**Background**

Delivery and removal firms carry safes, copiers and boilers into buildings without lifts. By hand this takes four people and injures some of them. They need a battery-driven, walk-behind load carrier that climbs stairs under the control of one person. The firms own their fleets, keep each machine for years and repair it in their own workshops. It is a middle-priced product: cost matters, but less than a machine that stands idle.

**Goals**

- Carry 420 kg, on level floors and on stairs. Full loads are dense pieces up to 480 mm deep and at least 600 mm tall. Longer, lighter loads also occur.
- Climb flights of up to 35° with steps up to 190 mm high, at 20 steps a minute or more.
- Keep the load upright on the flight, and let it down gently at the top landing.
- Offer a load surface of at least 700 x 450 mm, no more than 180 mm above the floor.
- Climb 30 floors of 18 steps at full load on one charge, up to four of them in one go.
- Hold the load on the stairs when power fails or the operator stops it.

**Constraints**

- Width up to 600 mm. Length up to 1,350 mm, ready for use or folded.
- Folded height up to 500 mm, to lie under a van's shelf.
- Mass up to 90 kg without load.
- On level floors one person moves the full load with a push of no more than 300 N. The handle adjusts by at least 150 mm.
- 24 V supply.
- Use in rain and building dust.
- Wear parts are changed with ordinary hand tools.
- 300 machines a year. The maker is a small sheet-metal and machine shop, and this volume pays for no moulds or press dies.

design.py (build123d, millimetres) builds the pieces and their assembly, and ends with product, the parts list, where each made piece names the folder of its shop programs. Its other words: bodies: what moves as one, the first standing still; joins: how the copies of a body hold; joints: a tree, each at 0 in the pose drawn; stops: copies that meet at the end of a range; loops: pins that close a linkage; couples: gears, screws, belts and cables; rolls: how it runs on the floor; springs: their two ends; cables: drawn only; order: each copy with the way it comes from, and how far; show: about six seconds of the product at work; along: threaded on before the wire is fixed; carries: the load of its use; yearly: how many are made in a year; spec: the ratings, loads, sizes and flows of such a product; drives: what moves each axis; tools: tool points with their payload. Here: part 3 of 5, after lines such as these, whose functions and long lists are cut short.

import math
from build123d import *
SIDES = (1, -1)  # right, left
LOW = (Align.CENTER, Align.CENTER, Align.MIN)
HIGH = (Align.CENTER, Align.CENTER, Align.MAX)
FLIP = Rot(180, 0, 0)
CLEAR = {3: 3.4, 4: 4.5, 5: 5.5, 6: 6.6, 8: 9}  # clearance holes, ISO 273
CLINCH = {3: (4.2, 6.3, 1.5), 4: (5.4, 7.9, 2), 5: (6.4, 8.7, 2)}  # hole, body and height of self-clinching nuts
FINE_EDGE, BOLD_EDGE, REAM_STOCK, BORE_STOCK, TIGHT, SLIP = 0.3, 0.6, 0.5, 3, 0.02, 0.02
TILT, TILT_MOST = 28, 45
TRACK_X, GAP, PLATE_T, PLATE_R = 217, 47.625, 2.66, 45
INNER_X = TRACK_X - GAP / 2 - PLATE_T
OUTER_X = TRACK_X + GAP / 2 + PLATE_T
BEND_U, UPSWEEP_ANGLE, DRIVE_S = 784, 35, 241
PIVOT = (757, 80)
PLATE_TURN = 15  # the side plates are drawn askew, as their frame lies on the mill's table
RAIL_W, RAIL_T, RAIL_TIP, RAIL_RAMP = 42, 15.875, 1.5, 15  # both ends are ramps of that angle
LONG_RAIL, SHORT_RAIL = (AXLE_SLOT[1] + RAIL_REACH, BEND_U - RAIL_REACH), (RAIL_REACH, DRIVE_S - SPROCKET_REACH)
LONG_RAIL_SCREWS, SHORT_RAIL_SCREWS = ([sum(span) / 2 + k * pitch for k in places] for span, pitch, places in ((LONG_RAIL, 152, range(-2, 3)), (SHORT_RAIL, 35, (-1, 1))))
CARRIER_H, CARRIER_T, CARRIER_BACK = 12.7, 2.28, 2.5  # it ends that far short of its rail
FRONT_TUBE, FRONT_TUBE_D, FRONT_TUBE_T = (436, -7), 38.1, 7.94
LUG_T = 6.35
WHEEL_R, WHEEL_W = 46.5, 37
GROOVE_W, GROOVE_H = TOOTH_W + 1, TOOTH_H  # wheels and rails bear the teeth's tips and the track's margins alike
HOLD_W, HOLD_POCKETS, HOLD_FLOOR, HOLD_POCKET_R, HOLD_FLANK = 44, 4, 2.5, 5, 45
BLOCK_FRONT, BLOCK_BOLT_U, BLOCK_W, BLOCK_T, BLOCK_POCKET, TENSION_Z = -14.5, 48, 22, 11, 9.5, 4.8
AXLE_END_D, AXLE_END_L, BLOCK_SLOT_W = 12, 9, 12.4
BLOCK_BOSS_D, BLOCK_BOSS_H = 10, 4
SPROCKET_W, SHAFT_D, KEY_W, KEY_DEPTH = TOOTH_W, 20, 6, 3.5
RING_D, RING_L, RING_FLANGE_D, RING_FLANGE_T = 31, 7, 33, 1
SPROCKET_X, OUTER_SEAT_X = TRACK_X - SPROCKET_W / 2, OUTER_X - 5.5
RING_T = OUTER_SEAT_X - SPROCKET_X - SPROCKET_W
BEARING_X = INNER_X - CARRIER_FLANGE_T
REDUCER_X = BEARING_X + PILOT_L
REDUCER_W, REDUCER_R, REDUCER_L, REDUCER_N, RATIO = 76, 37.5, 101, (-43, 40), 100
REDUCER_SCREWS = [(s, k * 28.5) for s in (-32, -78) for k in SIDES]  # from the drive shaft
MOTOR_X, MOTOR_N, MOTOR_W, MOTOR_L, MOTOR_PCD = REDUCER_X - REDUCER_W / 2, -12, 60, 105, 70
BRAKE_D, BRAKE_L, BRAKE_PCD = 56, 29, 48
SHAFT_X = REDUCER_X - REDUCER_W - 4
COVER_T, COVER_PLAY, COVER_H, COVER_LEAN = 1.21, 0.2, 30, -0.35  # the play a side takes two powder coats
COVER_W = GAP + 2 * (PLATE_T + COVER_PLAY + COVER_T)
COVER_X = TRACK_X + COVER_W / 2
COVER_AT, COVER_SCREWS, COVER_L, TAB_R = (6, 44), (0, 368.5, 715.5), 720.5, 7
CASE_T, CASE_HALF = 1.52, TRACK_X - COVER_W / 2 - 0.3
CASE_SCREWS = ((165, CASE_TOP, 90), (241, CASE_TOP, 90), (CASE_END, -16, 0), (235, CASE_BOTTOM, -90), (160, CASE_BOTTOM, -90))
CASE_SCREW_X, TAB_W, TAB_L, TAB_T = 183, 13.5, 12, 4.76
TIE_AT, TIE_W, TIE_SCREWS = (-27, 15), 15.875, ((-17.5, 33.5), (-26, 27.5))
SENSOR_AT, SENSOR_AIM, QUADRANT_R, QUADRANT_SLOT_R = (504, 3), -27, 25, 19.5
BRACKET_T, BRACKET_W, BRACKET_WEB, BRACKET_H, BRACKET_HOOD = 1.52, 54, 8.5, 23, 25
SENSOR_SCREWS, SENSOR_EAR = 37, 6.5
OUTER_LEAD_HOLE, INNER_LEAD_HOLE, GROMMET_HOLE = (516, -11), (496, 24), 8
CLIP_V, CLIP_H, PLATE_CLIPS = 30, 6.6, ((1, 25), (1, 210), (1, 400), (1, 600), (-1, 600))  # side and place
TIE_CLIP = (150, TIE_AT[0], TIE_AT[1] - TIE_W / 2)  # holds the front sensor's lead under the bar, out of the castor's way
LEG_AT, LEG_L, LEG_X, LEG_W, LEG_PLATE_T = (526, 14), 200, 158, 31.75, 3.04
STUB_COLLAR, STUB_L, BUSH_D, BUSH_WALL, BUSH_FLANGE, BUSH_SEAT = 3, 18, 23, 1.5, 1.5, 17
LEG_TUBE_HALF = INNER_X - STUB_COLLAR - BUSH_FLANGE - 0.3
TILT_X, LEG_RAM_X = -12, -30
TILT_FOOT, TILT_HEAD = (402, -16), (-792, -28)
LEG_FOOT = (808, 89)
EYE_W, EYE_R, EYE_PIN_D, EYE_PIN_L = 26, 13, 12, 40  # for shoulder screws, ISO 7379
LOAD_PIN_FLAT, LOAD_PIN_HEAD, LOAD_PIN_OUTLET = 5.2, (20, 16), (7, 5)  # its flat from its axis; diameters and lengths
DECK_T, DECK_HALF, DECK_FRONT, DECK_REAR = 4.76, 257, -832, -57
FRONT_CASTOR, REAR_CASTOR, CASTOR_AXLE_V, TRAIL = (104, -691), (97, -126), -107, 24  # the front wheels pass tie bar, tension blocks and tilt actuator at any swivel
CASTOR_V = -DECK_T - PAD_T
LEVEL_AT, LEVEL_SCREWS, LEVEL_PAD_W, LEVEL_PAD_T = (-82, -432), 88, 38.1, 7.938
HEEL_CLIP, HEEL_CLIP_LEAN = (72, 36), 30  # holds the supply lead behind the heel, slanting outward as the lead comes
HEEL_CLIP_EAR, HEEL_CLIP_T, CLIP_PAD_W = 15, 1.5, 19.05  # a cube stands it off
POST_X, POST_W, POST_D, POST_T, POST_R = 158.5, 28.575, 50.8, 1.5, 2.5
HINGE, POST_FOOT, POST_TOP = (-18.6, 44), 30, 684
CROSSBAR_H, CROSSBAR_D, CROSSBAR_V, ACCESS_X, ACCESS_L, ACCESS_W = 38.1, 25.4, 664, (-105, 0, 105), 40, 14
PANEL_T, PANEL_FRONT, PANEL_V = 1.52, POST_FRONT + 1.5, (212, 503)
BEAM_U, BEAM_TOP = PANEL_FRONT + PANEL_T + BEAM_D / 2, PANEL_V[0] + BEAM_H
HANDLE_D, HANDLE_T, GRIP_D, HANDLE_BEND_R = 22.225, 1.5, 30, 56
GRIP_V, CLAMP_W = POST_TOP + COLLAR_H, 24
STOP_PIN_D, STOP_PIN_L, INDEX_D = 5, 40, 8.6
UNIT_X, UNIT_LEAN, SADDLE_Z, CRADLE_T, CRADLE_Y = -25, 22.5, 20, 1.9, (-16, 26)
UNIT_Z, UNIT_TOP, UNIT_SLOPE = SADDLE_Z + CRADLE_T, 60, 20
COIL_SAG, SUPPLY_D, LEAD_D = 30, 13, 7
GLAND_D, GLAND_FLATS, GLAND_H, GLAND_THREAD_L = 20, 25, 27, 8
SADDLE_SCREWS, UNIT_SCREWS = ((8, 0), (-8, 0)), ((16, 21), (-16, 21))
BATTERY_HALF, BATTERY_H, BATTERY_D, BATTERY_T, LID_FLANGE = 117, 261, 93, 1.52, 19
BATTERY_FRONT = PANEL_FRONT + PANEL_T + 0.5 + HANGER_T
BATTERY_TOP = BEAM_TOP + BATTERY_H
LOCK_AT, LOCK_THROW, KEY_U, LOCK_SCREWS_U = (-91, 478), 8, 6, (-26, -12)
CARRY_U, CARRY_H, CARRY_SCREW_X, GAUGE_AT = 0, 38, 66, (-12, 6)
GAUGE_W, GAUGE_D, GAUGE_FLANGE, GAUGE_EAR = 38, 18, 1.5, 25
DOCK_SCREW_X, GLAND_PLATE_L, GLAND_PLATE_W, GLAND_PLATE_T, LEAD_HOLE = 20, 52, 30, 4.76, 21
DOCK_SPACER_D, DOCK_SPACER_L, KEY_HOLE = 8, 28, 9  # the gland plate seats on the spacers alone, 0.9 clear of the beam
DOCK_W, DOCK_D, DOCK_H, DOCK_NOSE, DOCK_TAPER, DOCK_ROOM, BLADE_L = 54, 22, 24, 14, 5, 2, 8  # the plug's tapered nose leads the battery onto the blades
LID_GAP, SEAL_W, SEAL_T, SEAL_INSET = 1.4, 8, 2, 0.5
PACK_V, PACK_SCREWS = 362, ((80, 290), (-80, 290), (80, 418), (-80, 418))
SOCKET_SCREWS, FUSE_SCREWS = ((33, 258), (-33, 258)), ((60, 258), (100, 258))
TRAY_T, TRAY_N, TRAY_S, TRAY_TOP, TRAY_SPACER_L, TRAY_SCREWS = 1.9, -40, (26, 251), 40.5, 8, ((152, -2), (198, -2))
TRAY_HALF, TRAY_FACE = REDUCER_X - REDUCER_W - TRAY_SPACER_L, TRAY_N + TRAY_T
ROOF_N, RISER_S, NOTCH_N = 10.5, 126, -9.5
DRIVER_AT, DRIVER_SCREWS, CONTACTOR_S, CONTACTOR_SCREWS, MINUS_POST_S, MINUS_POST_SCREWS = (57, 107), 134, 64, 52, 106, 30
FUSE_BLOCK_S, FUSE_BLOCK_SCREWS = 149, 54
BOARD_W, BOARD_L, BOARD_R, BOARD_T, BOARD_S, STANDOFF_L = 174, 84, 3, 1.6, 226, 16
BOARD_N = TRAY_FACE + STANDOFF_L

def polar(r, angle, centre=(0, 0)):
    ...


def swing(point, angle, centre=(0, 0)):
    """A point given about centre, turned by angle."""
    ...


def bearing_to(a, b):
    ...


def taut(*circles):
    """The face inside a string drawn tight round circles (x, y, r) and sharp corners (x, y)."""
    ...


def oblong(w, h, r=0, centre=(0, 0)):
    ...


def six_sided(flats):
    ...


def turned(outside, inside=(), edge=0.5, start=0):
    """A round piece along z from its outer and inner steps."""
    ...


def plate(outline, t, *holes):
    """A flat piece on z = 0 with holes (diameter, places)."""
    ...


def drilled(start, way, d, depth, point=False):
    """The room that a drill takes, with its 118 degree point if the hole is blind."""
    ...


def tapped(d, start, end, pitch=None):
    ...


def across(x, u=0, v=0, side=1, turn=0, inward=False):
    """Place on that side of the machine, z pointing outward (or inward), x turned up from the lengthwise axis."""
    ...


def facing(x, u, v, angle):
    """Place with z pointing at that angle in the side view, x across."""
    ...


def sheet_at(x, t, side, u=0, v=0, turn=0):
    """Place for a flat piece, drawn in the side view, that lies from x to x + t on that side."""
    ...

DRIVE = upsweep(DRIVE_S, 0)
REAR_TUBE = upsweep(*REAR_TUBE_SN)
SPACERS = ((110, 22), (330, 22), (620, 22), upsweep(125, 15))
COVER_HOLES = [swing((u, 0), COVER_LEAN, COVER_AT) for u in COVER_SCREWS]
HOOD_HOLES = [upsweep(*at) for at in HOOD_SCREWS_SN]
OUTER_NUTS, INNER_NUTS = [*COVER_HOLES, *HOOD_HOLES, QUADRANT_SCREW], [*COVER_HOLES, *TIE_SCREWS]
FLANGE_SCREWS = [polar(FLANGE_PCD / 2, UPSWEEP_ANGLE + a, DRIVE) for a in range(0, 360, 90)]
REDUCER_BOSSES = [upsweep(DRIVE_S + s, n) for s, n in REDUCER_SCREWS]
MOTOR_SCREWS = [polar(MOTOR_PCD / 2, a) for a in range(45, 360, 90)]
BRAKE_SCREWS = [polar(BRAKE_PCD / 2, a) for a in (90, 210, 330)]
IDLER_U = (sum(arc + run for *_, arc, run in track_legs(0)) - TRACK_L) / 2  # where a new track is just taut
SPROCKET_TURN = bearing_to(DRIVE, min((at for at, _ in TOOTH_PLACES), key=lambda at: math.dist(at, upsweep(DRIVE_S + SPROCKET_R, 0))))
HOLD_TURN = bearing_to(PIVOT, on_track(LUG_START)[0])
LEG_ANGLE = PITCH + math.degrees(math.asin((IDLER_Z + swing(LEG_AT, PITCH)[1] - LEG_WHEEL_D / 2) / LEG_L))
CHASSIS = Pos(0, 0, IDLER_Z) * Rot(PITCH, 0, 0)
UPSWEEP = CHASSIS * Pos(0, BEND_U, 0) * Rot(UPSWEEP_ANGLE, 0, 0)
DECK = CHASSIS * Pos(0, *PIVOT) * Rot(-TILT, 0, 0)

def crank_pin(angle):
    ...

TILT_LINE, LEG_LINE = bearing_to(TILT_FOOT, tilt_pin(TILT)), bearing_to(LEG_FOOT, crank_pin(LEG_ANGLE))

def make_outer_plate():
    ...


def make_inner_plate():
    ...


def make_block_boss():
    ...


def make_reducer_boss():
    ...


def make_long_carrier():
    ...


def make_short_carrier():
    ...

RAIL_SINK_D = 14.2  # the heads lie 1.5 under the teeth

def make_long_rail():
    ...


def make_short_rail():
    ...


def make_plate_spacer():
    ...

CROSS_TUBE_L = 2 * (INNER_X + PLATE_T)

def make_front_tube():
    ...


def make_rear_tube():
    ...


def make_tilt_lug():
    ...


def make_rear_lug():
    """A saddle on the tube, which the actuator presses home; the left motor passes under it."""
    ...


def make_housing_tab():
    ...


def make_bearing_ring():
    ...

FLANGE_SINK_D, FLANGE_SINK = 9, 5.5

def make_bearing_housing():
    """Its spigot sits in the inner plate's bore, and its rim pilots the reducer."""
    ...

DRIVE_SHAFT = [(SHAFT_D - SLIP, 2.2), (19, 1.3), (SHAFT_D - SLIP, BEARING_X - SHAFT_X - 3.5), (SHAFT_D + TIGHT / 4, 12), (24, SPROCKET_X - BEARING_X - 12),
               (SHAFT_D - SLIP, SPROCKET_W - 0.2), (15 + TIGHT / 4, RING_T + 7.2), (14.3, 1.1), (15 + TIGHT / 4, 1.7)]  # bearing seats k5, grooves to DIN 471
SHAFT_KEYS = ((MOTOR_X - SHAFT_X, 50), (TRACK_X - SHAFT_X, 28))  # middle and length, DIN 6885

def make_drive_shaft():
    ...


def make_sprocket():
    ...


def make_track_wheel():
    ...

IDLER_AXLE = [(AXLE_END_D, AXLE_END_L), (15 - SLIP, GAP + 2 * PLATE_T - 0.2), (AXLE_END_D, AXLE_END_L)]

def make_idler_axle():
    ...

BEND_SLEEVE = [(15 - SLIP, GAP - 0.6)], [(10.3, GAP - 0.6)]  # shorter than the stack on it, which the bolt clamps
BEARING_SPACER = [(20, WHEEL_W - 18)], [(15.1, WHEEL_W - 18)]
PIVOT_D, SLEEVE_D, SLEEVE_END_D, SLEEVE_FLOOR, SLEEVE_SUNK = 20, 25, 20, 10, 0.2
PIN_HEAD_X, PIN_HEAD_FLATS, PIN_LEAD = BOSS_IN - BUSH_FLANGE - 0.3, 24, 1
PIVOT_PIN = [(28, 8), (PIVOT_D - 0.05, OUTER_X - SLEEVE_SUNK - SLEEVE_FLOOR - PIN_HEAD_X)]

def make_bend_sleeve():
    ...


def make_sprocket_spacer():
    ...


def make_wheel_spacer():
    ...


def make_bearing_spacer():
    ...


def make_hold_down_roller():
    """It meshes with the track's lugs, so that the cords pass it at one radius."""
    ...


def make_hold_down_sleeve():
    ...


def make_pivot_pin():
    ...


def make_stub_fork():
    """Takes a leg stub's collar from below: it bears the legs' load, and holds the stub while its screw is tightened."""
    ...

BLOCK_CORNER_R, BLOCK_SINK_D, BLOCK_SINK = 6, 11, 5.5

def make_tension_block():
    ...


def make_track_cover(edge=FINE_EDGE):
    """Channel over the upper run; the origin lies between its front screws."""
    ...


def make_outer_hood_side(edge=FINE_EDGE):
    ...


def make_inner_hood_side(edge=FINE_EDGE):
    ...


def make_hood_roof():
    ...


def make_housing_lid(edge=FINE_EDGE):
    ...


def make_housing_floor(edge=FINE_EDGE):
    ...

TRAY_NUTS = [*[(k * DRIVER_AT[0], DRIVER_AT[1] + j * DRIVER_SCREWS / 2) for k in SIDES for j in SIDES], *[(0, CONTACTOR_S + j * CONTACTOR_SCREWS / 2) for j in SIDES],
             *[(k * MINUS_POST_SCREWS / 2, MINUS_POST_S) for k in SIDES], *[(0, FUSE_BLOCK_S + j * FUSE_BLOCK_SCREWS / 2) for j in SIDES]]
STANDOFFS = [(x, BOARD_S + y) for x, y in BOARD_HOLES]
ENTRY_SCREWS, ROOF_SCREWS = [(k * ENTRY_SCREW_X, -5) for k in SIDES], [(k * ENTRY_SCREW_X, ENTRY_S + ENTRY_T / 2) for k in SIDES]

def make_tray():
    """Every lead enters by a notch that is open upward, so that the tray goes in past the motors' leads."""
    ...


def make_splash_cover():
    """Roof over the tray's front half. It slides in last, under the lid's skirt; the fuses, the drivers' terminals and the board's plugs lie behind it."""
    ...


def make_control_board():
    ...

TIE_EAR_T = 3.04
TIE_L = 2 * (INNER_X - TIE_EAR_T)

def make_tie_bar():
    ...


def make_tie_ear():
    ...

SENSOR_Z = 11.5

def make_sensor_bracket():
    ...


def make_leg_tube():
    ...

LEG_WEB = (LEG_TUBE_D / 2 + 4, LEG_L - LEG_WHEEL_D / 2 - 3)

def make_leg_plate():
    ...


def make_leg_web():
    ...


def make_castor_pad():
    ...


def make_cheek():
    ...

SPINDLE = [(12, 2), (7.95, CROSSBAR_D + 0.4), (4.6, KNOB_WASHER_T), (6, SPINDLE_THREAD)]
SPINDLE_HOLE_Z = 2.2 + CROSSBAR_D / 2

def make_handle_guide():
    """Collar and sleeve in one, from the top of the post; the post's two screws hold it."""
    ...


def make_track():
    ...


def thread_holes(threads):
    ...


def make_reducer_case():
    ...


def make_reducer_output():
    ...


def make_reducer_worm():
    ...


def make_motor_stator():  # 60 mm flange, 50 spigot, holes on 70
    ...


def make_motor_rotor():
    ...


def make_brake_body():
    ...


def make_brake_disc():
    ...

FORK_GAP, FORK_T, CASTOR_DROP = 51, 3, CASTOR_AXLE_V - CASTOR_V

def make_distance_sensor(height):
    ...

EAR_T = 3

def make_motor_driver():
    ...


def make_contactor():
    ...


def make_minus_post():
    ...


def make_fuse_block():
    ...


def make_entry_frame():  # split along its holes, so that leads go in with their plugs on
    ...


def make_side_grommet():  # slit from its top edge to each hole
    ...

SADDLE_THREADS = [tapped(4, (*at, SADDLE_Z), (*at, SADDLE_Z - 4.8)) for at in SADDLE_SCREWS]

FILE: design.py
def make_handle_clamp():
    r = GRIP_D / 2
    with BuildPart() as clamp:
        with BuildSketch(Plane.YZ):
            Circle(r + 1.5)
            with Locations((0, SADDLE_Z)):
                Rectangle(14, 6, align=(Align.CENTER, Align.MAX))
            with Locations(*[swing((k * 9, -r - 6), -25) for k in SIDES]):
                Circle(6.5)
            Circle(HANDLE_D / 2, mode=Mode.SUBTRACT)
            Rectangle(4, 2 * r, rotation=-25, align=(Align.CENTER, Align.MAX), mode=Mode.SUBTRACT)
        extrude(amount=CLAMP_W / 2, both=True)
        bolt = facing(0, *swing((-20, -r - 7), -25), -25)
        add(turned([(10, 5), (6, 30), (10, 5), (6, 8)]).moved(bolt))
        add(thread_holes(SADDLE_THREADS), mode=Mode.SUBTRACT)
    return clamp.part


UNIT_THREADS = [tapped(4, (*at, UNIT_Z), (*at, UNIT_Z + 10)) for at in UNIT_SCREWS]
KEYPAD = Plane((0, -22, UNIT_TOP), (1, 0, 0), (0, *polar(1, 90 - UNIT_SLOPE)))
KEY_PLACES = [*[(x, y) for x in (-17, 0, 17) for y in (-16, -28)], *[(x, -88) for x in (-19, -6.5, 6.5, 19)], (0, -100)]
DISPLAY_Y, STICK_Z, STICK_SWING = -57, UNIT_TOP - 6, 14


def make_hand_unit_case():
    seam = ((-0.5, 0), (0, 0.5), (0.5, 0))  # a V groove where the two shells meet
    with BuildPart() as case:
        for z, half, rear, front in ((UNIT_Z, 24.5, 38, -44), (41, 36.5, 42, -46), *[(50 + dz, 36.5 - deep, 42 - deep, -46) for dz, deep in seam], (UNIT_TOP, 36.5, 42, -46)):
            with BuildSketch(Plane.XY.offset(z)):
                add(taut((6 - half, front + 6, 6), (half - 6, front + 6, 6), (half - 22, rear - 22, 22), (22 - half, rear - 22, 22)))
        loft(ruled=True)
        with BuildPart(mode=Mode.PRIVATE) as head:
            for z, half, tip in ((-42, 26, -112), (-16, 34, -116), *[(dz - 9, 34 - deep, deep - 116) for dz, deep in seam], (-3, 34, -116), (0, 31, -113)):
                with BuildSketch(KEYPAD.offset(z)):
                    add(taut((half, 4), (-half, 4), (0, tip + half, half)))
            loft(ruled=True)
            with BuildSketch(Plane.YZ):
                Polygon((-44, UNIT_Z), (10, UNIT_Z), (10, 120), (-140, 120), (-140, 84), align=None)
            extrude(amount=40, both=True, mode=Mode.INTERSECT)
        add(head.part)
        with Locations(KEYPAD.location * Pos(0, DISPLAY_Y)):
            Box(46, 38, 2, mode=Mode.SUBTRACT)
        underside = Plane((0, -44, UNIT_Z), (1, 0, 0), (0, UNIT_Z - 84, -96))
        with BuildSketch(underside):  # loudspeaker and charging socket
            for y, r in ((20, 11), (54, 13)):
                with Locations((0, y)):
                    Circle(r)
                    Circle(r - 2, mode=Mode.SUBTRACT)
                    with PolarLocations(r / 2.4, 3):
                        Circle(1.6)
        extrude(amount=-1.5, mode=Mode.SUBTRACT)
        with BuildSketch(underside):  # the socket's square flange
            with Locations((0, 20)):
                RectangleRounded(28, 28, 2)
                Circle(11, mode=Mode.SUBTRACT)
        extrude(amount=1.5)
        with BuildSketch(KEYPAD.offset(-12)):  # a screw's well under the tip
            with Locations((0, -104)):
                Circle(3)
        extrude(amount=-30, mode=Mode.SUBTRACT)
        with Locations((0, 0, STICK_Z)):
            Sphere(6.1, mode=Mode.SUBTRACT)
            Cylinder(23.5, 20, align=LOW, mode=Mode.SUBTRACT)
            Cone(4.5, 6, 5, align=LOW, mode=Mode.SUBTRACT)
        add([drilled((*at, UNIT_Z), (0, 0, 1), 9, 3) for at in SADDLE_SCREWS] + thread_holes(UNIT_THREADS), mode=Mode.SUBTRACT)
        add(turned([(11, 10)], [(5, 10)], 1).moved(facing(0, 39, 46, 0)))
    return case.part


def make_hand_unit_key():
    return plate(oblong(11, 7, 3), 1.2)


def make_hand_unit_display():
    return plate(oblong(45.8, 37.8), 0.8)


def make_joystick():
    folds = [(r, z + dz) for z, big in ((8, 21.5), (15, 19.5), (22, 17)) for r, dz in ((big - 6, -2), (big, 0.5), (big, 2), (big - 6, 4.5))]
    with BuildPart() as stick:
        with BuildSketch(Plane.XZ):
            add(taut((0, 0), (3, 0), (3, 6), *folds, (11, 29), (18, 32, 2), (16, 43, -7), (3.5, 62, 4), (0, 66)))
        revolve(axis=Axis.Z)
        Sphere(6)
    return stick.part


GLAND_THREAD = {**tapped(GLAND_D, (0, 0, 0), (0, 0, -GLAND_THREAD_L), 1.5), "male": True}


def make_cable_gland():
    with BuildPart() as gland:
        for start, end in ((0, 0.24), (0.32, 0.75)):
            with BuildSketch(Plane.XY.offset(start * GLAND_H)):
                RegularPolygon(GLAND_FLATS / 2, 6, major_radius=False)
            extrude(amount=(end - start) * GLAND_H)
        add([turned([(GLAND_D, GLAND_THREAD_L + GLAND_H / 2)], start=-GLAND_THREAD_L), turned([(GLAND_FLATS - 1, GLAND_H / 2)], edge=GLAND_FLATS / 8, start=GLAND_H / 2)])
        Hole(SUPPLY_D / 2 + 0.1)
    return gland.part


HEEL_CLIP_R = SUPPLY_D / 2 + HEEL_CLIP_T + 0.1


def make_heel_clip():
    with BuildPart() as clip:
        with BuildSketch(Plane.XZ):
            add(taut((-HEEL_CLIP_EAR, 0), (6, 0), (6, HEEL_CLIP_T), (-HEEL_CLIP_EAR, HEEL_CLIP_T)))
            with Locations((-HEEL_CLIP_EAR, HEEL_CLIP_R)):
                Circle(HEEL_CLIP_R)
                Circle(HEEL_CLIP_R - HEEL_CLIP_T, mode=Mode.SUBTRACT)
        extrude(amount=6.35, both=True)
        Hole(CLEAR[5] / 2)
    return clip.part


def make_cable_clip():
    with BuildPart() as clip:
        Box(16, 16, 1.5, align=LOW)
        with BuildSketch(Plane.XZ):
            add(taut((-5.2, 0), (5.2, 0), (0, CLIP_H, 5.2)))
            with Locations((0, CLIP_H)):
                Circle(4, mode=Mode.SUBTRACT)
        extrude(amount=3, both=True)
    return clip.part


DOCK_THREADS = [tapped(4, (k * DOCK_SCREW_X, 0, 0), (k * DOCK_SCREW_X, 0, 12.5)) for k in SIDES]


def dock_form(play):
    """The plug's body with its tapered nose and two slots, or the socket's hollow with its two blades."""
    with BuildPart() as form:
        for z, less in ((0, 0), (DOCK_H - DOCK_NOSE, 0), (DOCK_H, DOCK_TAPER)):
            with BuildSketch(Plane.XY.offset(z + play * bool(z))):
                RectangleRounded(DOCK_W + 2 * (play - less), DOCK_D + 2 * (play - less), 3)
        loft(ruled=True)
        with Locations((0, 0, DOCK_H + play)):
            with GridLocations(16, 0, 2, 1):
                Box(3.6 - 2 * play, 9.6 - 2 * play, BLADE_L, align=HIGH, mode=Mode.SUBTRACT)
    return form.part


def make_dock_plug():
    with BuildPart() as plug:
        add(dock_form(0))
        add([*thread_holes(DOCK_THREADS), drilled((0, 0, 0), (0, 0, 1), 14, 8)], mode=Mode.SUBTRACT)
    return plug.part


BATTERY_WALL = BATTERY_FRONT + BATTERY_T


def wall_threads(places):
    return [tapped(4, (x, BATTERY_WALL, v), (x, BATTERY_WALL + 10, v)) for x, v in places]


def make_battery_socket():
    mouth = BEAM_TOP + 2 * BATTERY_T + 0.2
    with BuildPart() as socket:
        with Locations((0, BATTERY_WALL, mouth)):
            Box(78, 38, DOCK_H + 2, align=(Align.CENTER, Align.MIN, Align.MIN))
        for z, more in ((0, DOCK_ROOM), (2 * DOCK_ROOM, 0)):  # lead-in
            with BuildSketch(Plane.XY.offset(mouth + z)):
                with Locations((0, BEAM_U)):
                    RectangleRounded(DOCK_W + 2 * more, DOCK_D + 2 * more, 3 + more)
        loft(ruled=True, mode=Mode.SUBTRACT)
        add([dock_form(0.3).moved(Pos(0, BEAM_U, BEAM_TOP)), *thread_holes(wall_threads(SOCKET_SCREWS))], mode=Mode.SUBTRACT)
    return socket.part


def make_lid_seal():
    return plate(oblong(2 * (BATTERY_HALF - SEAL_INSET), SEAL_W), SEAL_T)


def make_lid_side_seal():
    """Fits between the strips along the lid's top and bottom."""
    return plate(oblong(SEAL_W, BATTERY_H - 2 * SEAL_W - SEAL_INSET), SEAL_T)


def make_fuse_holder():
    with BuildPart() as holder:
        with Locations(((FUSE_SCREWS[0][0] + FUSE_SCREWS[1][0]) / 2, BATTERY_WALL, FUSE_SCREWS[0][1])):
            Box(56, 22, 22, align=(Align.CENTER, Align.MIN, Align.CENTER))
        fillet(holder.edges().filter_by(Axis.Y), 3)
        add(thread_holes(wall_threads(FUSE_SCREWS)), mode=Mode.SUBTRACT)
    return holder.part


PACK_W, PACK_H, PACK_D, PACK_HOLDER = 188, 166, 85, 16


def make_cell_pack():  # 7 x 8 cells of size 21700 between two holders
    with BuildPart() as pack:
        for start, depth in ((0, PACK_HOLDER), (PACK_D - 6, 6)):
            with BuildSketch(Plane.XZ.offset(-BATTERY_WALL - start)):
                with Locations((0, PACK_V)):
                    RectangleRounded(PACK_W, PACK_H, 6)
            extrude(amount=-depth)
        with BuildSketch(Plane.XZ.offset(-BATTERY_WALL - PACK_HOLDER)):
            with Locations((0, PACK_V)):
                with GridLocations(23, 23, 8, 7):
                    Circle(10.5)
        extrude(amount=PACK_HOLDER + 6 - PACK_D)
        add(thread_holes(wall_threads(PACK_SCREWS)), mode=Mode.SUBTRACT)
    return pack.part


def make_management_board():
    with BuildPart() as board:
        with Locations((10, BATTERY_WALL + PACK_D / 2 + 1, PACK_V + PACK_H / 2)):
            Box(130, PACK_D - 4, 2, align=LOW)
            Box(100, 56, 11, align=LOW)
    return board.part


LOCK_THREADS = [tapped(3, (LOCK_AT[0], u, BATTERY_TOP - BATTERY_T), (LOCK_AT[0], u, BATTERY_TOP - 8)) for u in LOCK_SCREWS_U]
BOLT_L = 24


def lock_bolt_form(play, travel):
    return turned([(8 + play, BOLT_L - 4), (11 + play, 4 + travel)], edge=0).moved(facing(LOCK_AT[0], PANEL_FRONT, LOCK_AT[1], 0))


def make_battery_lock():
    with BuildPart() as lock:
        with Locations((LOCK_AT[0], BATTERY_WALL, BATTERY_TOP - BATTERY_T)):
            Box(20, 56, 32, align=(Align.CENTER, Align.MIN, Align.MAX))
        chamfer(lock.edges().group_by(Axis.Z)[-1].sort_by(Axis.Y)[0], 2)
        with Locations((LOCK_AT[0], KEY_U, BATTERY_TOP)):
            Box(7, 2.2, 12, align=HIGH, mode=Mode.SUBTRACT)
        add([lock_bolt_form(0.2, LOCK_THROW), *thread_holes(LOCK_THREADS)], mode=Mode.SUBTRACT)
    return lock.part


def make_lock_bolt():
    with BuildPart() as bolt:
        add(lock_bolt_form(0, 0))
    return bolt.part


def make_keyhole_cap():
    return turned([(16.4, BATTERY_T), (21, 5)], edge=0, start=-BATTERY_T)


CARRY_FOOT = 4


def make_carrying_handle():
    half = [(CARRY_SCREW_X + 8, 0), (CARRY_SCREW_X + 8, 14), (48, CARRY_H - 5, 5)]
    with BuildPart() as handle:
        with BuildSketch(Plane.XZ):
            add(taut(*half, *[(-x, *rest) for x, *rest in half[::-1]]))
            add(oblong(98, 2 * CARRY_H - 12, 5), mode=Mode.SUBTRACT)
        extrude(amount=15, both=True)
        with BuildSketch(Plane.YZ):
            Trapezoid(30, CARRY_H, 82, align=(Align.CENTER, Align.MIN))
        extrude(amount=2 * CARRY_SCREW_X, both=True, mode=Mode.INTERSECT)
        with Locations(*[(k * CARRY_SCREW_X, 0, CARRY_H) for k in SIDES]):
            Box(23, 16, CARRY_H - CARRY_FOOT, align=HIGH, mode=Mode.SUBTRACT)  # each leg is hollow, and open at its end
            Hole(CLEAR[4] / 2)
    return handle.part


def make_battery_gauge():
    with BuildPart() as gauge:
        add(plate(oblong(2 * GAUGE_EAR + 8, GAUGE_D + 4, 2), GAUGE_FLANGE, (CLEAR[3], [(k * GAUGE_EAR, 0) for k in SIDES])))
        with BuildSketch():
            RectangleRounded(GAUGE_W - 0.2, GAUGE_D - 0.2, 1)
        extrude(amount=-14)
    return gauge.part


def make_charging_socket():
    return turned([(16, 16), (20, 4)], start=-16)


def make_socket_nut():
    return plate(six_sided(19), 3, (16, [(0, 0)]))


# ---- Standard parts

HEADS = {"ISO4762": {3: (5.5, 3), 4: (7, 4), 5: (8.5, 5), 6: (10, 6), 10: (16, 10)}, "ISO7380": {3: (5.7, 1.65), 4: (7.6, 2.2), 5: (9.5, 2.75), 8: (14, 4.4)},
         "ISO10642": {5: (11.2, 3.1)}, "ISO4017": {8: (13, 5.3), 10: (16, 6.4), 12: (18, 7.5)}}
HEX_KEYS = {"ISO4762": {3: 2.5, 4: 3, 5: 4, 6: 5, 10: 8}, "ISO7380": {3: 2, 4: 2.5, 5: 3, 8: 5}, "ISO10642": {5: 3}}
NUTS = {3: (5.5, 2.4, 0), 6: (10, 3, 0), 8: (13, 6.8, 2.4), 10: (16, 8.4, 3)}
BEARINGS = {"6002": (15, 32, 9), "6902": (15, 28, 7), "6004": (20, 42, 12)}


def hexagon(af, height):
    with BuildPart() as head:
        add(plate(six_sided(af), height))
        add(turned([(1.16 * af, height)], edge=0.075 * af), mode=Mode.INTERSECT)
    return head.part


def make_screw(name):
    kind, size = name.split(" M")
    d, length = (int(v) for v in size.split("x"))
    wide, high = HEADS[kind][d]
    with BuildPart() as screw:
        with BuildSketch(Plane.XZ):
            shank = [(0, -length), (0.4 * d, -length), (d / 2, 0.1 * d - length)]
            add(taut(*shank, *{"ISO4762": [(d / 2, 0), (wide / 2, 0), (wide / 2, 0.9 * high), (0.45 * wide, high), (0, high)],
                               "ISO7380": [(d / 2, 0), (wide / 2, 0), (wide / 2, 0.15 * high), (0.45 * wide, 0.4 * high), (0.24 * wide, high), (0, high)],
                               "ISO10642": [(d / 2, -high), (wide / 2, 0), (0, 0)], "ISO4017": [(d / 2, 0), (0, 0)]}[kind]))
        revolve(axis=Axis.Z)
        if kind == "ISO4017":
            add(hexagon(wide, high))
        else:
            with BuildSketch(Plane.XY.offset(0 if kind == "ISO10642" else high)):
                RegularPolygon(HEX_KEYS[kind][d] / 2, 6, major_radius=False)
            extrude(amount=-0.55 * high, mode=Mode.SUBTRACT)
    return screw.part


def make_nut(d):
    af, height, insert = NUTS[d]
    with BuildPart() as nut:
        add(hexagon(af, height))
        if insert:
            with Locations((0, 0, height)):
                Cone(0.47 * af, 0.4 * af, insert, align=LOW)
        Hole(d / 2)
    return nut.part


def make_dome_nut():
    with BuildPart() as nut:
        add(hexagon(13, 6.4))
        Cylinder(6.15, 9.8, align=LOW)
        with Locations((0, 0, 9.8)):
            Sphere(6.15, arc_size1=0, align=LOW)
        Cylinder(4, 9.6, align=LOW, mode=Mode.SUBTRACT)
    return nut.part


def make_washer(bore, d, t):
    return turned([(d, t)], [(bore, t)], 0)


def make_bearing_ring_of(name, outer):
    bore, d, w = BEARINGS[name]
    land = bore + 0.32 * (d - bore)
    return turned([(d, w)], [(land + 0.1, w)], 0.3) if outer else turned([(land, w)], [(bore, w)], 0)


def make_bush(bore):
    r, outer, flange = bore / 2, bore / 2 + BUSH_WALL, bore / 2 + 5
    with BuildPart() as bush:
        with BuildSketch(Plane.XZ):
            add(taut((r, -15), (r + 0.8, -15), (outer, -13.8), (outer, 0), (flange, 0), (flange - 0.3, BUSH_FLANGE - 0.3, 0.3), (r + 0.45, BUSH_FLANGE), (r, BUSH_FLANGE - 0.45)))
        revolve(axis=Axis.Z)
    return bush.part


def make_circlip(groove, t, lug_h):
    with BuildPart() as ring:
        with BuildSketch():
            Circle(groove / 2 + 0.6 * lug_h)
            with GridLocations(7, 0, 2, 1):
                with Locations((0, -groove / 2 - lug_h / 2 + 0.6)):
                    Circle(lug_h / 2 + 0.3)
                    Circle(0.9, mode=Mode.SUBTRACT)
            Circle(groove / 2, mode=Mode.SUBTRACT)
            Rectangle(2.5, groove, align=(Align.CENTER, Align.MAX), mode=Mode.SUBTRACT)
        extrude(amount=t)
    return ring.part


def make_key(length):
    return plate(SlotOverall(length, KEY_W), KEY_W)


def make_clinch_nut(d):
    hole, body, height = CLINCH[d]
    return turned([(hole, 0.9), (body, height)], [(d, height + 0.9)], 0, start=-0.9)


def make_grommet(hole, bore, t):
    return turned([(hole + 3, 1.5), (hole, t), (hole + 3, 1.5)], [(bore, t + 3)], 0, start=-1.5)


PIN_THREAD = {**tapped(10, (0, 0, -3), (0, 0, -16)), "male": True}

def make_shoulder_screw():  # ISO 7379, from the end of its shoulder
    with BuildPart() as screw:
        add(turned([(10, 13), (7.9, 3), (EYE_PIN_D - SLIP, EYE_PIN_L), (18, 8)], start=-16))
        with BuildSketch(Plane.XY.offset(EYE_PIN_L + 8)):
            RegularPolygon(3, 6, major_radius=False)
        extrude(amount=-4.9, mode=Mode.SUBTRACT)
    return screw.part


def make_load_pin():  # a shoulder screw with strain gauges in two grooves and the amplifier in its head
    groove = [(EYE_PIN_D - 1, 2), (EYE_PIN_D - SLIP, EYE_W - 4), (EYE_PIN_D - 1, 2)]
    land = (EYE_PIN_D - SLIP, (EYE_PIN_L - EYE_W) / 2)
    with BuildPart() as pin:
        add(turned([(10, 13), (7.9, 3), land, *groove, land, LOAD_PIN_HEAD, LOAD_PIN_OUTLET], edge=FINE_EDGE, start=-16))
        with Locations((0, -LOAD_PIN_FLAT)):
            Box(EYE_PIN_D, EYE_PIN_D, EYE_PIN_L, align=(Align.CENTER, Align.MAX, Align.MIN), mode=Mode.SUBTRACT)
    return pin.part


STANDOFF_THREADS = [tapped(3, (0, 0, 0), (0, 0, STANDOFF_L))]


def make_standoff():
    with BuildPart() as standoff:
        add(hexagon(5.5, STANDOFF_L), rotation=(0, 0, 30))
        add(thread_holes(STANDOFF_THREADS), mode=Mode.SUBTRACT)
    return standoff.part


def make_stop_pin():
    with BuildPart() as pin:
        add(turned([(STOP_PIN_D, STOP_PIN_L)], [(STOP_PIN_D - 2, STOP_PIN_L)], FINE_EDGE))
        Box(STOP_PIN_D, 0.6, STOP_PIN_L, align=(Align.MIN, Align.CENTER, Align.MIN), mode=Mode.SUBTRACT)
    return pin.part


# ---- Places

RAIL_V = RAIL_T - WHEEL_R
RAIL_SCREW_V = GROOVE_H - WHEEL_R + (RAIL_SINK_D - HEADS["ISO10642"][5][0]) / 2
WHEELS = [(k, u) for u in (IDLER_U, BEND_U) for k in SIDES]  # idlers, then bend rollers
PLATE_FACES = [(k, x, inward) for k in SIDES for x, inward in ((OUTER_X, False), (INNER_X, True))]
DRIVE_AT = {k: CHASSIS * Pos(0, *DRIVE) * Rot(SPROCKET_TURN, 0, 0) * across(0, side=k) for k in SIDES}  # z is the distance from the middle
REDUCER_AT = {k: UPSWEEP * across(k * MOTOR_X, DRIVE_S) for k in SIDES}
MOTOR_AT = {k: UPSWEEP * facing(k * MOTOR_X, DRIVE_S - REDUCER_L, MOTOR_N, 0) for k in SIDES}
BRACKET_AT = {k: CHASSIS * across(OUTER_X, *SENSOR_AT, k, SENSOR_AIM) for k in SIDES}
SENSOR_PLACES = [CHASSIS * facing(0, TIE_AT[0], TIE_AT[1] - TIE_W / 2, -90) * Rot(0, 0, 90),
                 *[BRACKET_AT[k] * Pos(BRACKET_WEB + BRACKET_T, 0, SENSOR_Z) * Rot(0, 90, 0) for k in SIDES]]
CASTORS = [DECK * Pos(k * x, u, CASTOR_V) * Rot(0, 0, turn) for (x, u), turn in ((FRONT_CASTOR, 0), (REAR_CASTOR, 0)) for k in SIDES]
CASTOR_WHEELS = [place * across(0, trail, CASTOR_DROP) for place, trail in zip(CASTORS, (TRAIL, TRAIL, 0, 0))]
LEVEL_PLACE = DECK * facing(*LEVEL_AT, -DECK_T - LEVEL_PAD_T, -90)
SPINDLE_AT = DECK * facing(0, HINGE[0] - SPINDLE_HOLE_Z, CROSSBAR_V, 0)
SPINDLE_SHOULDER = sum(length for _, length in SPINDLE[:3])
GLAND_AT = DECK * facing(0, BEAM_U, BEAM_TOP - POST_T - DOCK_SPACER_L - GLAND_PLATE_T, -90)
TIE_Z = (311, 318)
LEG_OUT = LEG_X + LEG_W / 2 + LEG_PLATE_T
LEG_IN = 2 * LEG_X - LEG_OUT
CLIP_SCREW = polar(HEEL_CLIP_EAR, HEEL_CLIP_LEAN, HEEL_CLIP)
HEEL_CLIP_AT = DECK * facing(CLIP_SCREW[0], DECK_REAR + DECK_T + CLIP_PAD_W, CLIP_SCREW[1], 0)


def fork_x(x):
    """Left faces of the two lugs that take an actuator's eye."""
    return x + EYE_W / 2 + 0.5, x - EYE_W / 2 - 0.5 - LUG_T


PIN_ENDS = [frame * across(fork_x(x)[0] + LUG_T + 0.1, *at, 1, turn) for frame, x, at, turn in  # two plain pins, then the two load pins
            ((CHASSIS, TILT_X, TILT_FOOT, 0), (CHASSIS, LEG_RAM_X, crank_pin(LEG_ANGLE), 0), (DECK, TILT_X, TILT_HEAD, TILT_LINE + TILT), (CHASSIS, LEG_RAM_X, LEG_FOOT, LEG_LINE))]
WASHER_T = 2  # for M10
RAIL_ROWS = (CHASSIS, LONG_RAIL_SCREWS), (UPSWEEP, SHORT_RAIL_SCREWS)
SCREWS = {"Rail screw": "ISO10642 M5x16", "Housing flange screw": "ISO4762 M5x16", "Reducer screw": "ISO4762 M6x90", "Motor screw": "ISO4762 M4x16",
          "Brake screw": "ISO4762 M3x35", "Block screw": "ISO4762 M6x12", "Tension screw": "ISO4762 M5x25", "Bend bolt": "ISO4017 M10x70",
          "Pivot bolt": "ISO4017 M12x35", "Cover screw": "ISO7380 M4x6", "Hood screw": "ISO7380 M4x6", "Housing screw": "ISO7380 M4x6",
          "Tray screw": "ISO7380 M5x20", "Unit screw": "ISO4762 M4x8", "Standoff screw": "ISO7380 M3x8", "Splash screw": "ISO7380 M4x8", "Tie screw": "ISO7380 M4x8",
          "Entry screw": "ISO7380 M4x8", "Clip screw": "ISO7380 M5x12",
          "Tie sensor screw": "ISO7380 M3x25", "Sensor screw": "ISO7380 M3x10", "Bracket pivot screw": "ISO4762 M5x8", "Quadrant screw": "ISO7380 M4x6",
          "Stub bolt": "ISO4762 M10x20", "Leg axle": "ISO7380 M8x50", "Castor bolt": "ISO4017 M8x16", "Lip bolt": "ISO4017 M8x20", "Level screw": "ISO4762 M4x10",
          "Hinge bolt": "ISO4017 M10x60", "Guide screw": "ISO7380 M5x12", "Dock screw": "ISO4762 M4x45", "Saddle screw": "ISO7380 M4x6", "Cradle screw": "ISO7380 M4x10",
          "Battery screw": "ISO7380 M4x6", "Lid top screw": "ISO7380 M4x6", "Carrying screw": "ISO7380 M4x8", "Pack screw": "ISO7380 M4x10", "Lock screw": "ISO7380 M3x6", "Gauge screw": "ISO7380 M3x6"}

if __name__ == "__main__":
    screw = {name: make_screw(size) for name, size in SCREWS.items()}
    nut = {d: make_nut(d) for d in NUTS}
    inner_ring, outer_ring = ({name: make_bearing_ring_of(name, outside) for name in BEARINGS} for outside in (False, True))
    outer, inner, spacer, tab, track = make_outer_plate(), make_inner_plate(), make_plate_spacer(), make_housing_tab(), make_track()
    wheel, wheel_spacer, block, bush, guide = make_track_wheel(), make_wheel_spacer(), make_tension_block(), make_bush(PIVOT_D), make_handle_guide()
    clinch, clinch5, clip = make_clinch_nut(4), make_clinch_nut(5), make_cable_clip()
    leg_plate, cheek, pad, washer = make_leg_plate(), make_cheek(), make_castor_pad(), make_washer(10.5, 20, WASHER_T)
    standoff, unit_key = make_standoff(), make_hand_unit_key()
    assembly = Compound(children=[
        *[CHASSIS * sheet_at(INNER_X, PLATE_T, k, turn=-PLATE_TURN) * inner for k in SIDES],  # Inner plate
        *[CHASSIS * sheet_at(OUTER_X - PLATE_T, PLATE_T, k, turn=-PLATE_TURN) * outer for k in SIDES],  # Outer plate
        *[CHASSIS * facing(k * TRACK_X, sum(LONG_RAIL) / 2, RAIL_V, 180) * make_long_carrier() for k in SIDES],  # Long carrier
        *[UPSWEEP * facing(k * TRACK_X, sum(SHORT_RAIL) / 2, RAIL_V, 180) * make_short_carrier() for k in SIDES],  # Short carrier
        *[CHASSIS * across(INNER_X + PLATE_T, *at, k) * spacer for k in SIDES for at in SPACERS],  # Plate spacer
        CHASSIS * across(-CROSS_TUBE_L / 2, *FRONT_TUBE) * make_front_tube(),  # Front tube-1
        CHASSIS * across(-CROSS_TUBE_L / 2, *REAR_TUBE) * make_rear_tube(),  # Rear tube-1
        *[CHASSIS * across(x, BLOCK_BOLT_U, 0, k, inward=inward) * Pos(0, 0, -PLATE_T - BLOCK_BOSS_H) * make_block_boss() for k, x, inward in PLATE_FACES],  # Block boss
        *[CHASSIS * across(REDUCER_X, *at, k) * make_reducer_boss() for k in SIDES for at in REDUCER_BOSSES],  # Reducer boss
        *[CHASSIS * sheet_at(INNER_X - PLATE_T, PLATE_T, k, *LEG_AT) * make_stub_fork() for k in SIDES],  # Stub fork
        *[CHASSIS * across(OUTER_X - PLATE_T, *at, k, inward=True) * clinch for k in SIDES for at in OUTER_NUTS],  # Outer plate nut
        *[CHASSIS * across(INNER_X + PLATE_T, *at, k) * clinch for k in SIDES for at in INNER_NUTS],  # Inner plate nut
        *[CHASSIS * across(OUTER_X - PLATE_T, *SENSOR_AT, k, inward=True) * clinch5 for k in SIDES],  # Bracket pivot nut
        *[CHASSIS * across(INNER_X + PLATE_T, *at, k) * clinch5 for k in SIDES for at in FLANGE_SCREWS],  # Housing flange nut
        *[frame * facing(k * TRACK_X, u, RAIL_V + CARRIER_T, 90) * clinch5 for frame, row in RAIL_ROWS for k in SIDES for u in row],  # Rail nut
        *[CHASSIS * across(x, *FRONT_TUBE, 1, bearing_to(FRONT_TUBE, TILT_FOOT)) * make_tilt_lug() for x in fork_x(TILT_X)],  # Tilt lug
        *[CHASSIS * across(x, *REAR_TUBE, 1, bearing_to(REAR_TUBE, LEG_FOOT)) * make_rear_lug() for x in fork_x(LEG_RAM_X)],  # Rear lug
        *[UPSWEEP * facing(k * (INNER_X - TAB_W / 2), *at) * Pos(0, 0, -CASE_T - TAB_T) * Rot(0, 0, 90 - 90 * k) * tab for k in SIDES for at in CASE_SCREWS],  # Housing tab
        *[CHASSIS * across(OUTER_X - RING_L, *DRIVE, k) * make_bearing_ring() for k in SIDES],  # Bearing ring
        *[CHASSIS * facing(k * TRACK_X, sum(LONG_RAIL) / 2, RAIL_V, 180) * make_long_rail() for k in SIDES],  # Long rail
        *[UPSWEEP * facing(k * TRACK_X, sum(SHORT_RAIL) / 2, RAIL_V, 180) * make_short_rail() for k in SIDES],  # Short rail
        *[frame * facing(k * TRACK_X, u, RAIL_SCREW_V, -90) * screw["Rail screw"] for frame, row in RAIL_ROWS for k in SIDES for u in row],  # Rail screw
        *[UPSWEEP * across(BEARING_X, DRIVE_S, 0, k) * make_bearing_housing() for k in SIDES],  # Bearing housing
        *[CHASSIS * across(BEARING_X + FLANGE_SINK, *at, k, inward=True) * screw["Housing flange screw"] for k in SIDES for at in FLANGE_SCREWS],  # Housing flange screw
        *[DRIVE_AT[k] * Pos(0, 0, SHAFT_X) * make_drive_shaft() for k in SIDES],  # Drive shaft
        *[DRIVE_AT[k] * Pos(0, 0, SPROCKET_X) * make_sprocket() for k in SIDES],  # Sprocket
        *[DRIVE_AT[k] * Pos(SHAFT_D / 2 - KEY_DEPTH, 0, SHAFT_X + SHAFT_KEYS[0][0]) * Rot(0, 90, 0) * make_key(SHAFT_KEYS[0][1]) for k in SIDES],  # Reducer key
        *[DRIVE_AT[k] * Pos(SHAFT_D / 2 - KEY_DEPTH, 0, SHAFT_X + SHAFT_KEYS[1][0]) * Rot(0, 90, 0) * make_key(SHAFT_KEYS[1][1]) for k in SIDES],  # Sprocket key
        *[DRIVE_AT[k] * Pos(0, 0, BEARING_X) * inner_ring["6004"] for k in SIDES],  # Drive bearing inner ring
        *[DRIVE_AT[k] * Pos(0, 0, BEARING_X) * outer_ring["6004"] for k in SIDES],  # Drive bearing outer ring
        *[DRIVE_AT[k] * Pos(0, 0, OUTER_SEAT_X) * inner_ring["6902"] for k in SIDES],  # End bearing inner ring
        *[DRIVE_AT[k] * Pos(0, 0, OUTER_SEAT_X) * outer_ring["6902"] for k in SIDES],  # End bearing outer ring
        *[DRIVE_AT[k] * Pos(0, 0, OUTER_SEAT_X - RING_T) * make_sprocket_spacer() for k in SIDES],  # Sprocket spacer
        *[DRIVE_AT[k] * Pos(0, 0, OUTER_SEAT_X + BEARINGS["6902"][2]) * make_circlip(14.3, 1, 3.6) for k in SIDES],  # End circlip
        *[DRIVE_AT[k] * Pos(0, 0, SHAFT_X + DRIVE_SHAFT[0][1]) * make_circlip(19, 1.2, 4) for k in SIDES],  # Reducer circlip
        *[REDUCER_AT[k] * make_reducer_case() for k in SIDES],  # Reducer case
        *[DRIVE_AT[k] * Pos(0, 0, MOTOR_X) * make_reducer_output() for k in SIDES],  # Reducer output
        *[MOTOR_AT[k] * make_reducer_worm() for k in SIDES],  # Reducer worm
        *[UPSWEEP * across(REDUCER_X - REDUCER_W, DRIVE_S + s, n, k, inward=True) * screw["Reducer screw"] for k in SIDES for s, n in REDUCER_SCREWS],  # Reducer screw
        *[MOTOR_AT[k] * make_motor_stator() for k in SIDES],  # Motor stator
        *[MOTOR_AT[k] * make_motor_rotor() for k in SIDES],  # Motor rotor
        *[MOTOR_AT[k] * Pos(*at, -8) * FLIP * screw["Motor screw"] for k in SIDES for at in MOTOR_SCREWS],  # Motor screw
        *[MOTOR_AT[k] * Pos(0, 0, -MOTOR_L) * make_brake_body() for k in SIDES],  # Brake body
        *[MOTOR_AT[k] * Pos(0, 0, -MOTOR_L) * make_brake_disc() for k in SIDES],  # Brake disc
        *[MOTOR_AT[k] * Pos(*at, -MOTOR_L - BRAKE_L) * FLIP * screw["Brake screw"] for k in SIDES for at in BRAKE_SCREWS],  # Brake screw
        *[CHASSIS * across(TRACK_X - WHEEL_W / 2, u, 0, k) * wheel for k, u in WHEELS],  # Track wheel
        *[CHASSIS * across(TRACK_X + j * WHEEL_W / 2, u, 0, k, inward=j > 0) * inner_ring["6002"] for k, u in WHEELS for j in SIDES],  # Wheel bearing inner ring
        *[CHASSIS * across(TRACK_X + j * WHEEL_W / 2, u, 0, k, inward=j > 0) * outer_ring["6002"] for k, u in WHEELS for j in SIDES],  # Wheel bearing outer ring
        *[CHASSIS * across(TRACK_X + j * WHEEL_W / 2, u, 0, k, inward=j < 0) * wheel_spacer for k, u in WHEELS for j in SIDES],  # Wheel spacer
        *[CHASSIS * across(TRACK_X - BEARING_SPACER[0][0][1] / 2, u, 0, k) * make_bearing_spacer() for k, u in WHEELS],  # Bearing spacer
        *[CHASSIS * across(TRACK_X - AXLE_END_L - IDLER_AXLE[1][1] / 2, IDLER_U, 0, k) * make_idler_axle() for k in SIDES],  # Idler axle
        *[CHASSIS * across(x, 0, 0, k, inward=inward) * block for k, x, inward in PLATE_FACES],  # Tension block
        *[CHASSIS * across(x, BLOCK_BOLT_U, 0, k, inward=inward) * Pos(0, 0, BLOCK_T - BLOCK_SINK) * screw["Block screw"] for k, x, inward in PLATE_FACES],  # Block screw
        *[CHASSIS * across(x, BLOCK_FRONT, 0, k, inward=inward) * Pos(0, 0, TENSION_Z) * Rot(0, -90, 0) * screw["Tension screw"] for k, x, inward in PLATE_FACES],  # Tension screw
        *[CHASSIS * across(TRACK_X - BEND_SLEEVE[0][0][1] / 2, BEND_U, 0, k) * make_bend_sleeve() for k in SIDES],  # Bend sleeve
        *[CHASSIS * across(x, BEND_U, 0, k, inward=inward) * washer for k, x, inward in PLATE_FACES],  # Bend washer
        *[CHASSIS * across(OUTER_X + WASHER_T, BEND_U, 0, k) * screw["Bend bolt"] for k in SIDES],  # Bend bolt
        *[CHASSIS * across(INNER_X - WASHER_T, BEND_U, 0, k, inward=True) * nut[10] for k in SIDES],  # Bend nut
        *[CHASSIS * across(k * TRACK_X) * track for k in SIDES],  # Track
        *[CHASSIS * across(TRACK_X - HOLD_W / 2, *PIVOT, k, HOLD_TURN) * make_hold_down_roller() for k in SIDES],  # Hold-down roller
        *[CHASSIS * across(TRACK_X + j * HOLD_W / 2, *PIVOT, k, inward=j < 0) * make_bush(SLEEVE_D) for k in SIDES for j in SIDES],  # Hold-down bush
        *[CHASSIS * across(INNER_X + SLEEVE_SUNK, *PIVOT, k) * make_hold_down_sleeve() for k in SIDES],  # Hold-down sleeve
        *[CHASSIS * across(PIN_HEAD_X - PIVOT_PIN[0][1], *PIVOT, k) * make_pivot_pin() for k in SIDES],  # Pivot pin
        *[CHASSIS * across(COVER_X, *PIVOT, k) * make_washer(13, 24, 2.5) for k in SIDES],  # Pivot washer
        *[CHASSIS * across(COVER_X + 2.5, *PIVOT, k) * screw["Pivot bolt"] for k in SIDES],  # Pivot bolt
        *[CHASSIS * Pos(k * TRACK_X, *COVER_AT) * Rot(COVER_LEAN, 0, 0) * make_track_cover() for k in SIDES],  # Track cover
        *[CHASSIS * across(TRACK_X + j * COVER_W / 2, *at, k, inward=j < 0) * screw["Cover screw"] for k in SIDES for j in SIDES for at in COVER_HOLES],  # Cover screw
        *[CHASSIS * sheet_at(COVER_X - COVER_W + COVER_T, COVER_W - 2 * COVER_T, k) * make_hood_roof() for k in SIDES],  # Hood roof
        *[CHASSIS * sheet_at(COVER_X - COVER_T, COVER_T, k) * make_outer_hood_side() for k in SIDES],  # Outer hood side
        *[CHASSIS * sheet_at(COVER_X - COVER_W, COVER_T, k) * make_inner_hood_side() for k in SIDES],  # Inner hood side
        *[CHASSIS * across(COVER_X, *at, k) * screw["Hood screw"] for k in SIDES for at in HOOD_HOLES],  # Hood screw
        UPSWEEP * make_housing_lid(),  # Housing lid-1
        UPSWEEP * make_housing_floor(),  # Housing floor-1
        *[UPSWEEP * facing(k * CASE_SCREW_X, *at) * screw["Housing screw"] for at in CASE_SCREWS for k in SIDES],  # Housing screw
        UPSWEEP * make_tray(),  # Tray-1
        *[UPSWEEP * Pos(*at, TRAY_N) * FLIP * clinch for at in TRAY_NUTS],  # Tray nut
        *[UPSWEEP * across(TRAY_HALF, *at, k) * make_washer(5.3, 10, TRAY_SPACER_L) for k in SIDES for at in TRAY_SCREWS],  # Tray spacer
        *[UPSWEEP * across(TRAY_HALF - TRAY_T, *at, k, inward=True) * screw["Tray screw"] for k in SIDES for at in TRAY_SCREWS],  # Tray screw
        *[UPSWEEP * Pos(k * DRIVER_AT[0], DRIVER_AT[1], TRAY_FACE) * make_motor_driver() for k in SIDES],  # Motor driver
        UPSWEEP * Pos(0, CONTACTOR_S, TRAY_FACE) * make_contactor(),  # Contactor-1
        UPSWEEP * Pos(0, MINUS_POST_S, TRAY_FACE) * Rot(0, 0, 90) * make_minus_post(),  # Minus post-1
        UPSWEEP * Pos(0, FUSE_BLOCK_S, TRAY_FACE) * make_fuse_block(),  # Fuse block-1
        *[UPSWEEP * Pos(*at, TRAY_FACE + EAR_T) * screw["Unit screw"] for at in TRAY_NUTS],  # Unit screw
        *[UPSWEEP * Pos(*at, TRAY_FACE) * standoff for at in STANDOFFS],  # Standoff
        *[UPSWEEP * facing(*at, n, a) * screw["Standoff screw"] for n, a in ((TRAY_N, -90), (BOARD_N + BOARD_T, 90)) for at in STANDOFFS],  # Standoff screw
        UPSWEEP * Pos(0, BOARD_S, BOARD_N) * make_control_board(),  # Control board-1
        UPSWEEP * make_entry_frame(),  # Entry frame-1

        *[UPSWEEP * facing(x, TRAY_S[0] + TRAY_T, n, 0) * screw["Entry screw"] for x, n in ENTRY_SCREWS],  # Entry screw
        *[UPSWEEP * sheet_at(TRAY_HALF - TRAY_T, TRAY_T, k) * make_side_grommet() for k in SIDES],  # Side grommet
        UPSWEEP * Pos(0, 0, ROOF_N) * make_splash_cover(),  # Splash cover-1
        *[UPSWEEP * Pos(*at, ROOF_N + TRAY_T) * screw["Splash screw"] for at in ROOF_SCREWS],  # Splash screw
        *[CHASSIS * across(INNER_X, u, CLIP_V, k, 90, inward=True) * clip for k, u in PLATE_CLIPS],  # Plate clip
        CHASSIS * across(-TIE_L / 2, *TIE_AT) * make_tie_bar(),  # Tie bar-1
        CHASSIS * facing(*TIE_CLIP, -90) * Rot(0, 0, 90) * clip,  # Tie clip-1
        *[CHASSIS * sheet_at(TIE_L / 2, TIE_EAR_T, k) * make_tie_ear() for k in SIDES],  # Tie ear
        *[CHASSIS * across(TIE_L / 2, *at, k, inward=True) * screw["Tie screw"] for k in SIDES for at in TIE_SCREWS],  # Tie screw
        SENSOR_PLACES[0] * make_distance_sensor(8),  # Front sensor-1
        *[place * make_distance_sensor(18) for place in SENSOR_PLACES[1:]],  # Side sensor
        *[SENSOR_PLACES[0] * Pos(0, j * SENSOR_SCREWS / 2, SENSOR_EAR) * nut[3] for j in SIDES],  # Sensor nut
        *[SENSOR_PLACES[0] * Pos(0, j * SENSOR_SCREWS / 2, -TIE_W) * FLIP * screw["Tie sensor screw"] for j in SIDES],  # Tie sensor screw
        *[BRACKET_AT[k] * make_sensor_bracket() for k in SIDES],  # Sensor bracket
        *[place * Pos(0, j * SENSOR_SCREWS / 2, -BRACKET_T) * FLIP * make_clinch_nut(3) for place in SENSOR_PLACES[1:] for j in SIDES],  # Bracket nut
        *[CHASSIS * across(x, *at, k) * make_grommet(GROMMET_HOLE, 5, PLATE_T) for k in SIDES for x, at in ((OUTER_X - PLATE_T, OUTER_LEAD_HOLE), (INNER_X, INNER_LEAD_HOLE))],  # Grommet
        *[place * Pos(0, j * SENSOR_SCREWS / 2, SENSOR_EAR) * screw["Sensor screw"] for place in SENSOR_PLACES[1:] for j in SIDES],  # Sensor screw
        *[BRACKET_AT[k] * Pos(0, 0, BRACKET_T) * screw["Bracket pivot screw"] for k in SIDES],  # Bracket pivot screw
        *[BRACKET_AT[k] * Pos(-QUADRANT_SLOT_R, 0, BRACKET_T) * screw["Quadrant screw"] for k in SIDES],  # Quadrant screw

        CHASSIS * across(-LEG_TUBE_HALF, *LEG_AT) * make_leg_tube(),  # Leg tube-1
        *[CHASSIS * sheet_at(x, LEG_PLATE_T, k, *LEG_AT, -LEG_ANGLE) * leg_plate for k in SIDES for x in (LEG_OUT - LEG_PLATE_T, LEG_IN)],  # Leg plate
        *[CHASSIS * facing(k * LEG_X, *polar(LEG_WEB[0], -LEG_ANGLE, LEG_AT), -LEG_ANGLE) * make_leg_web() for k in SIDES],  # Leg web
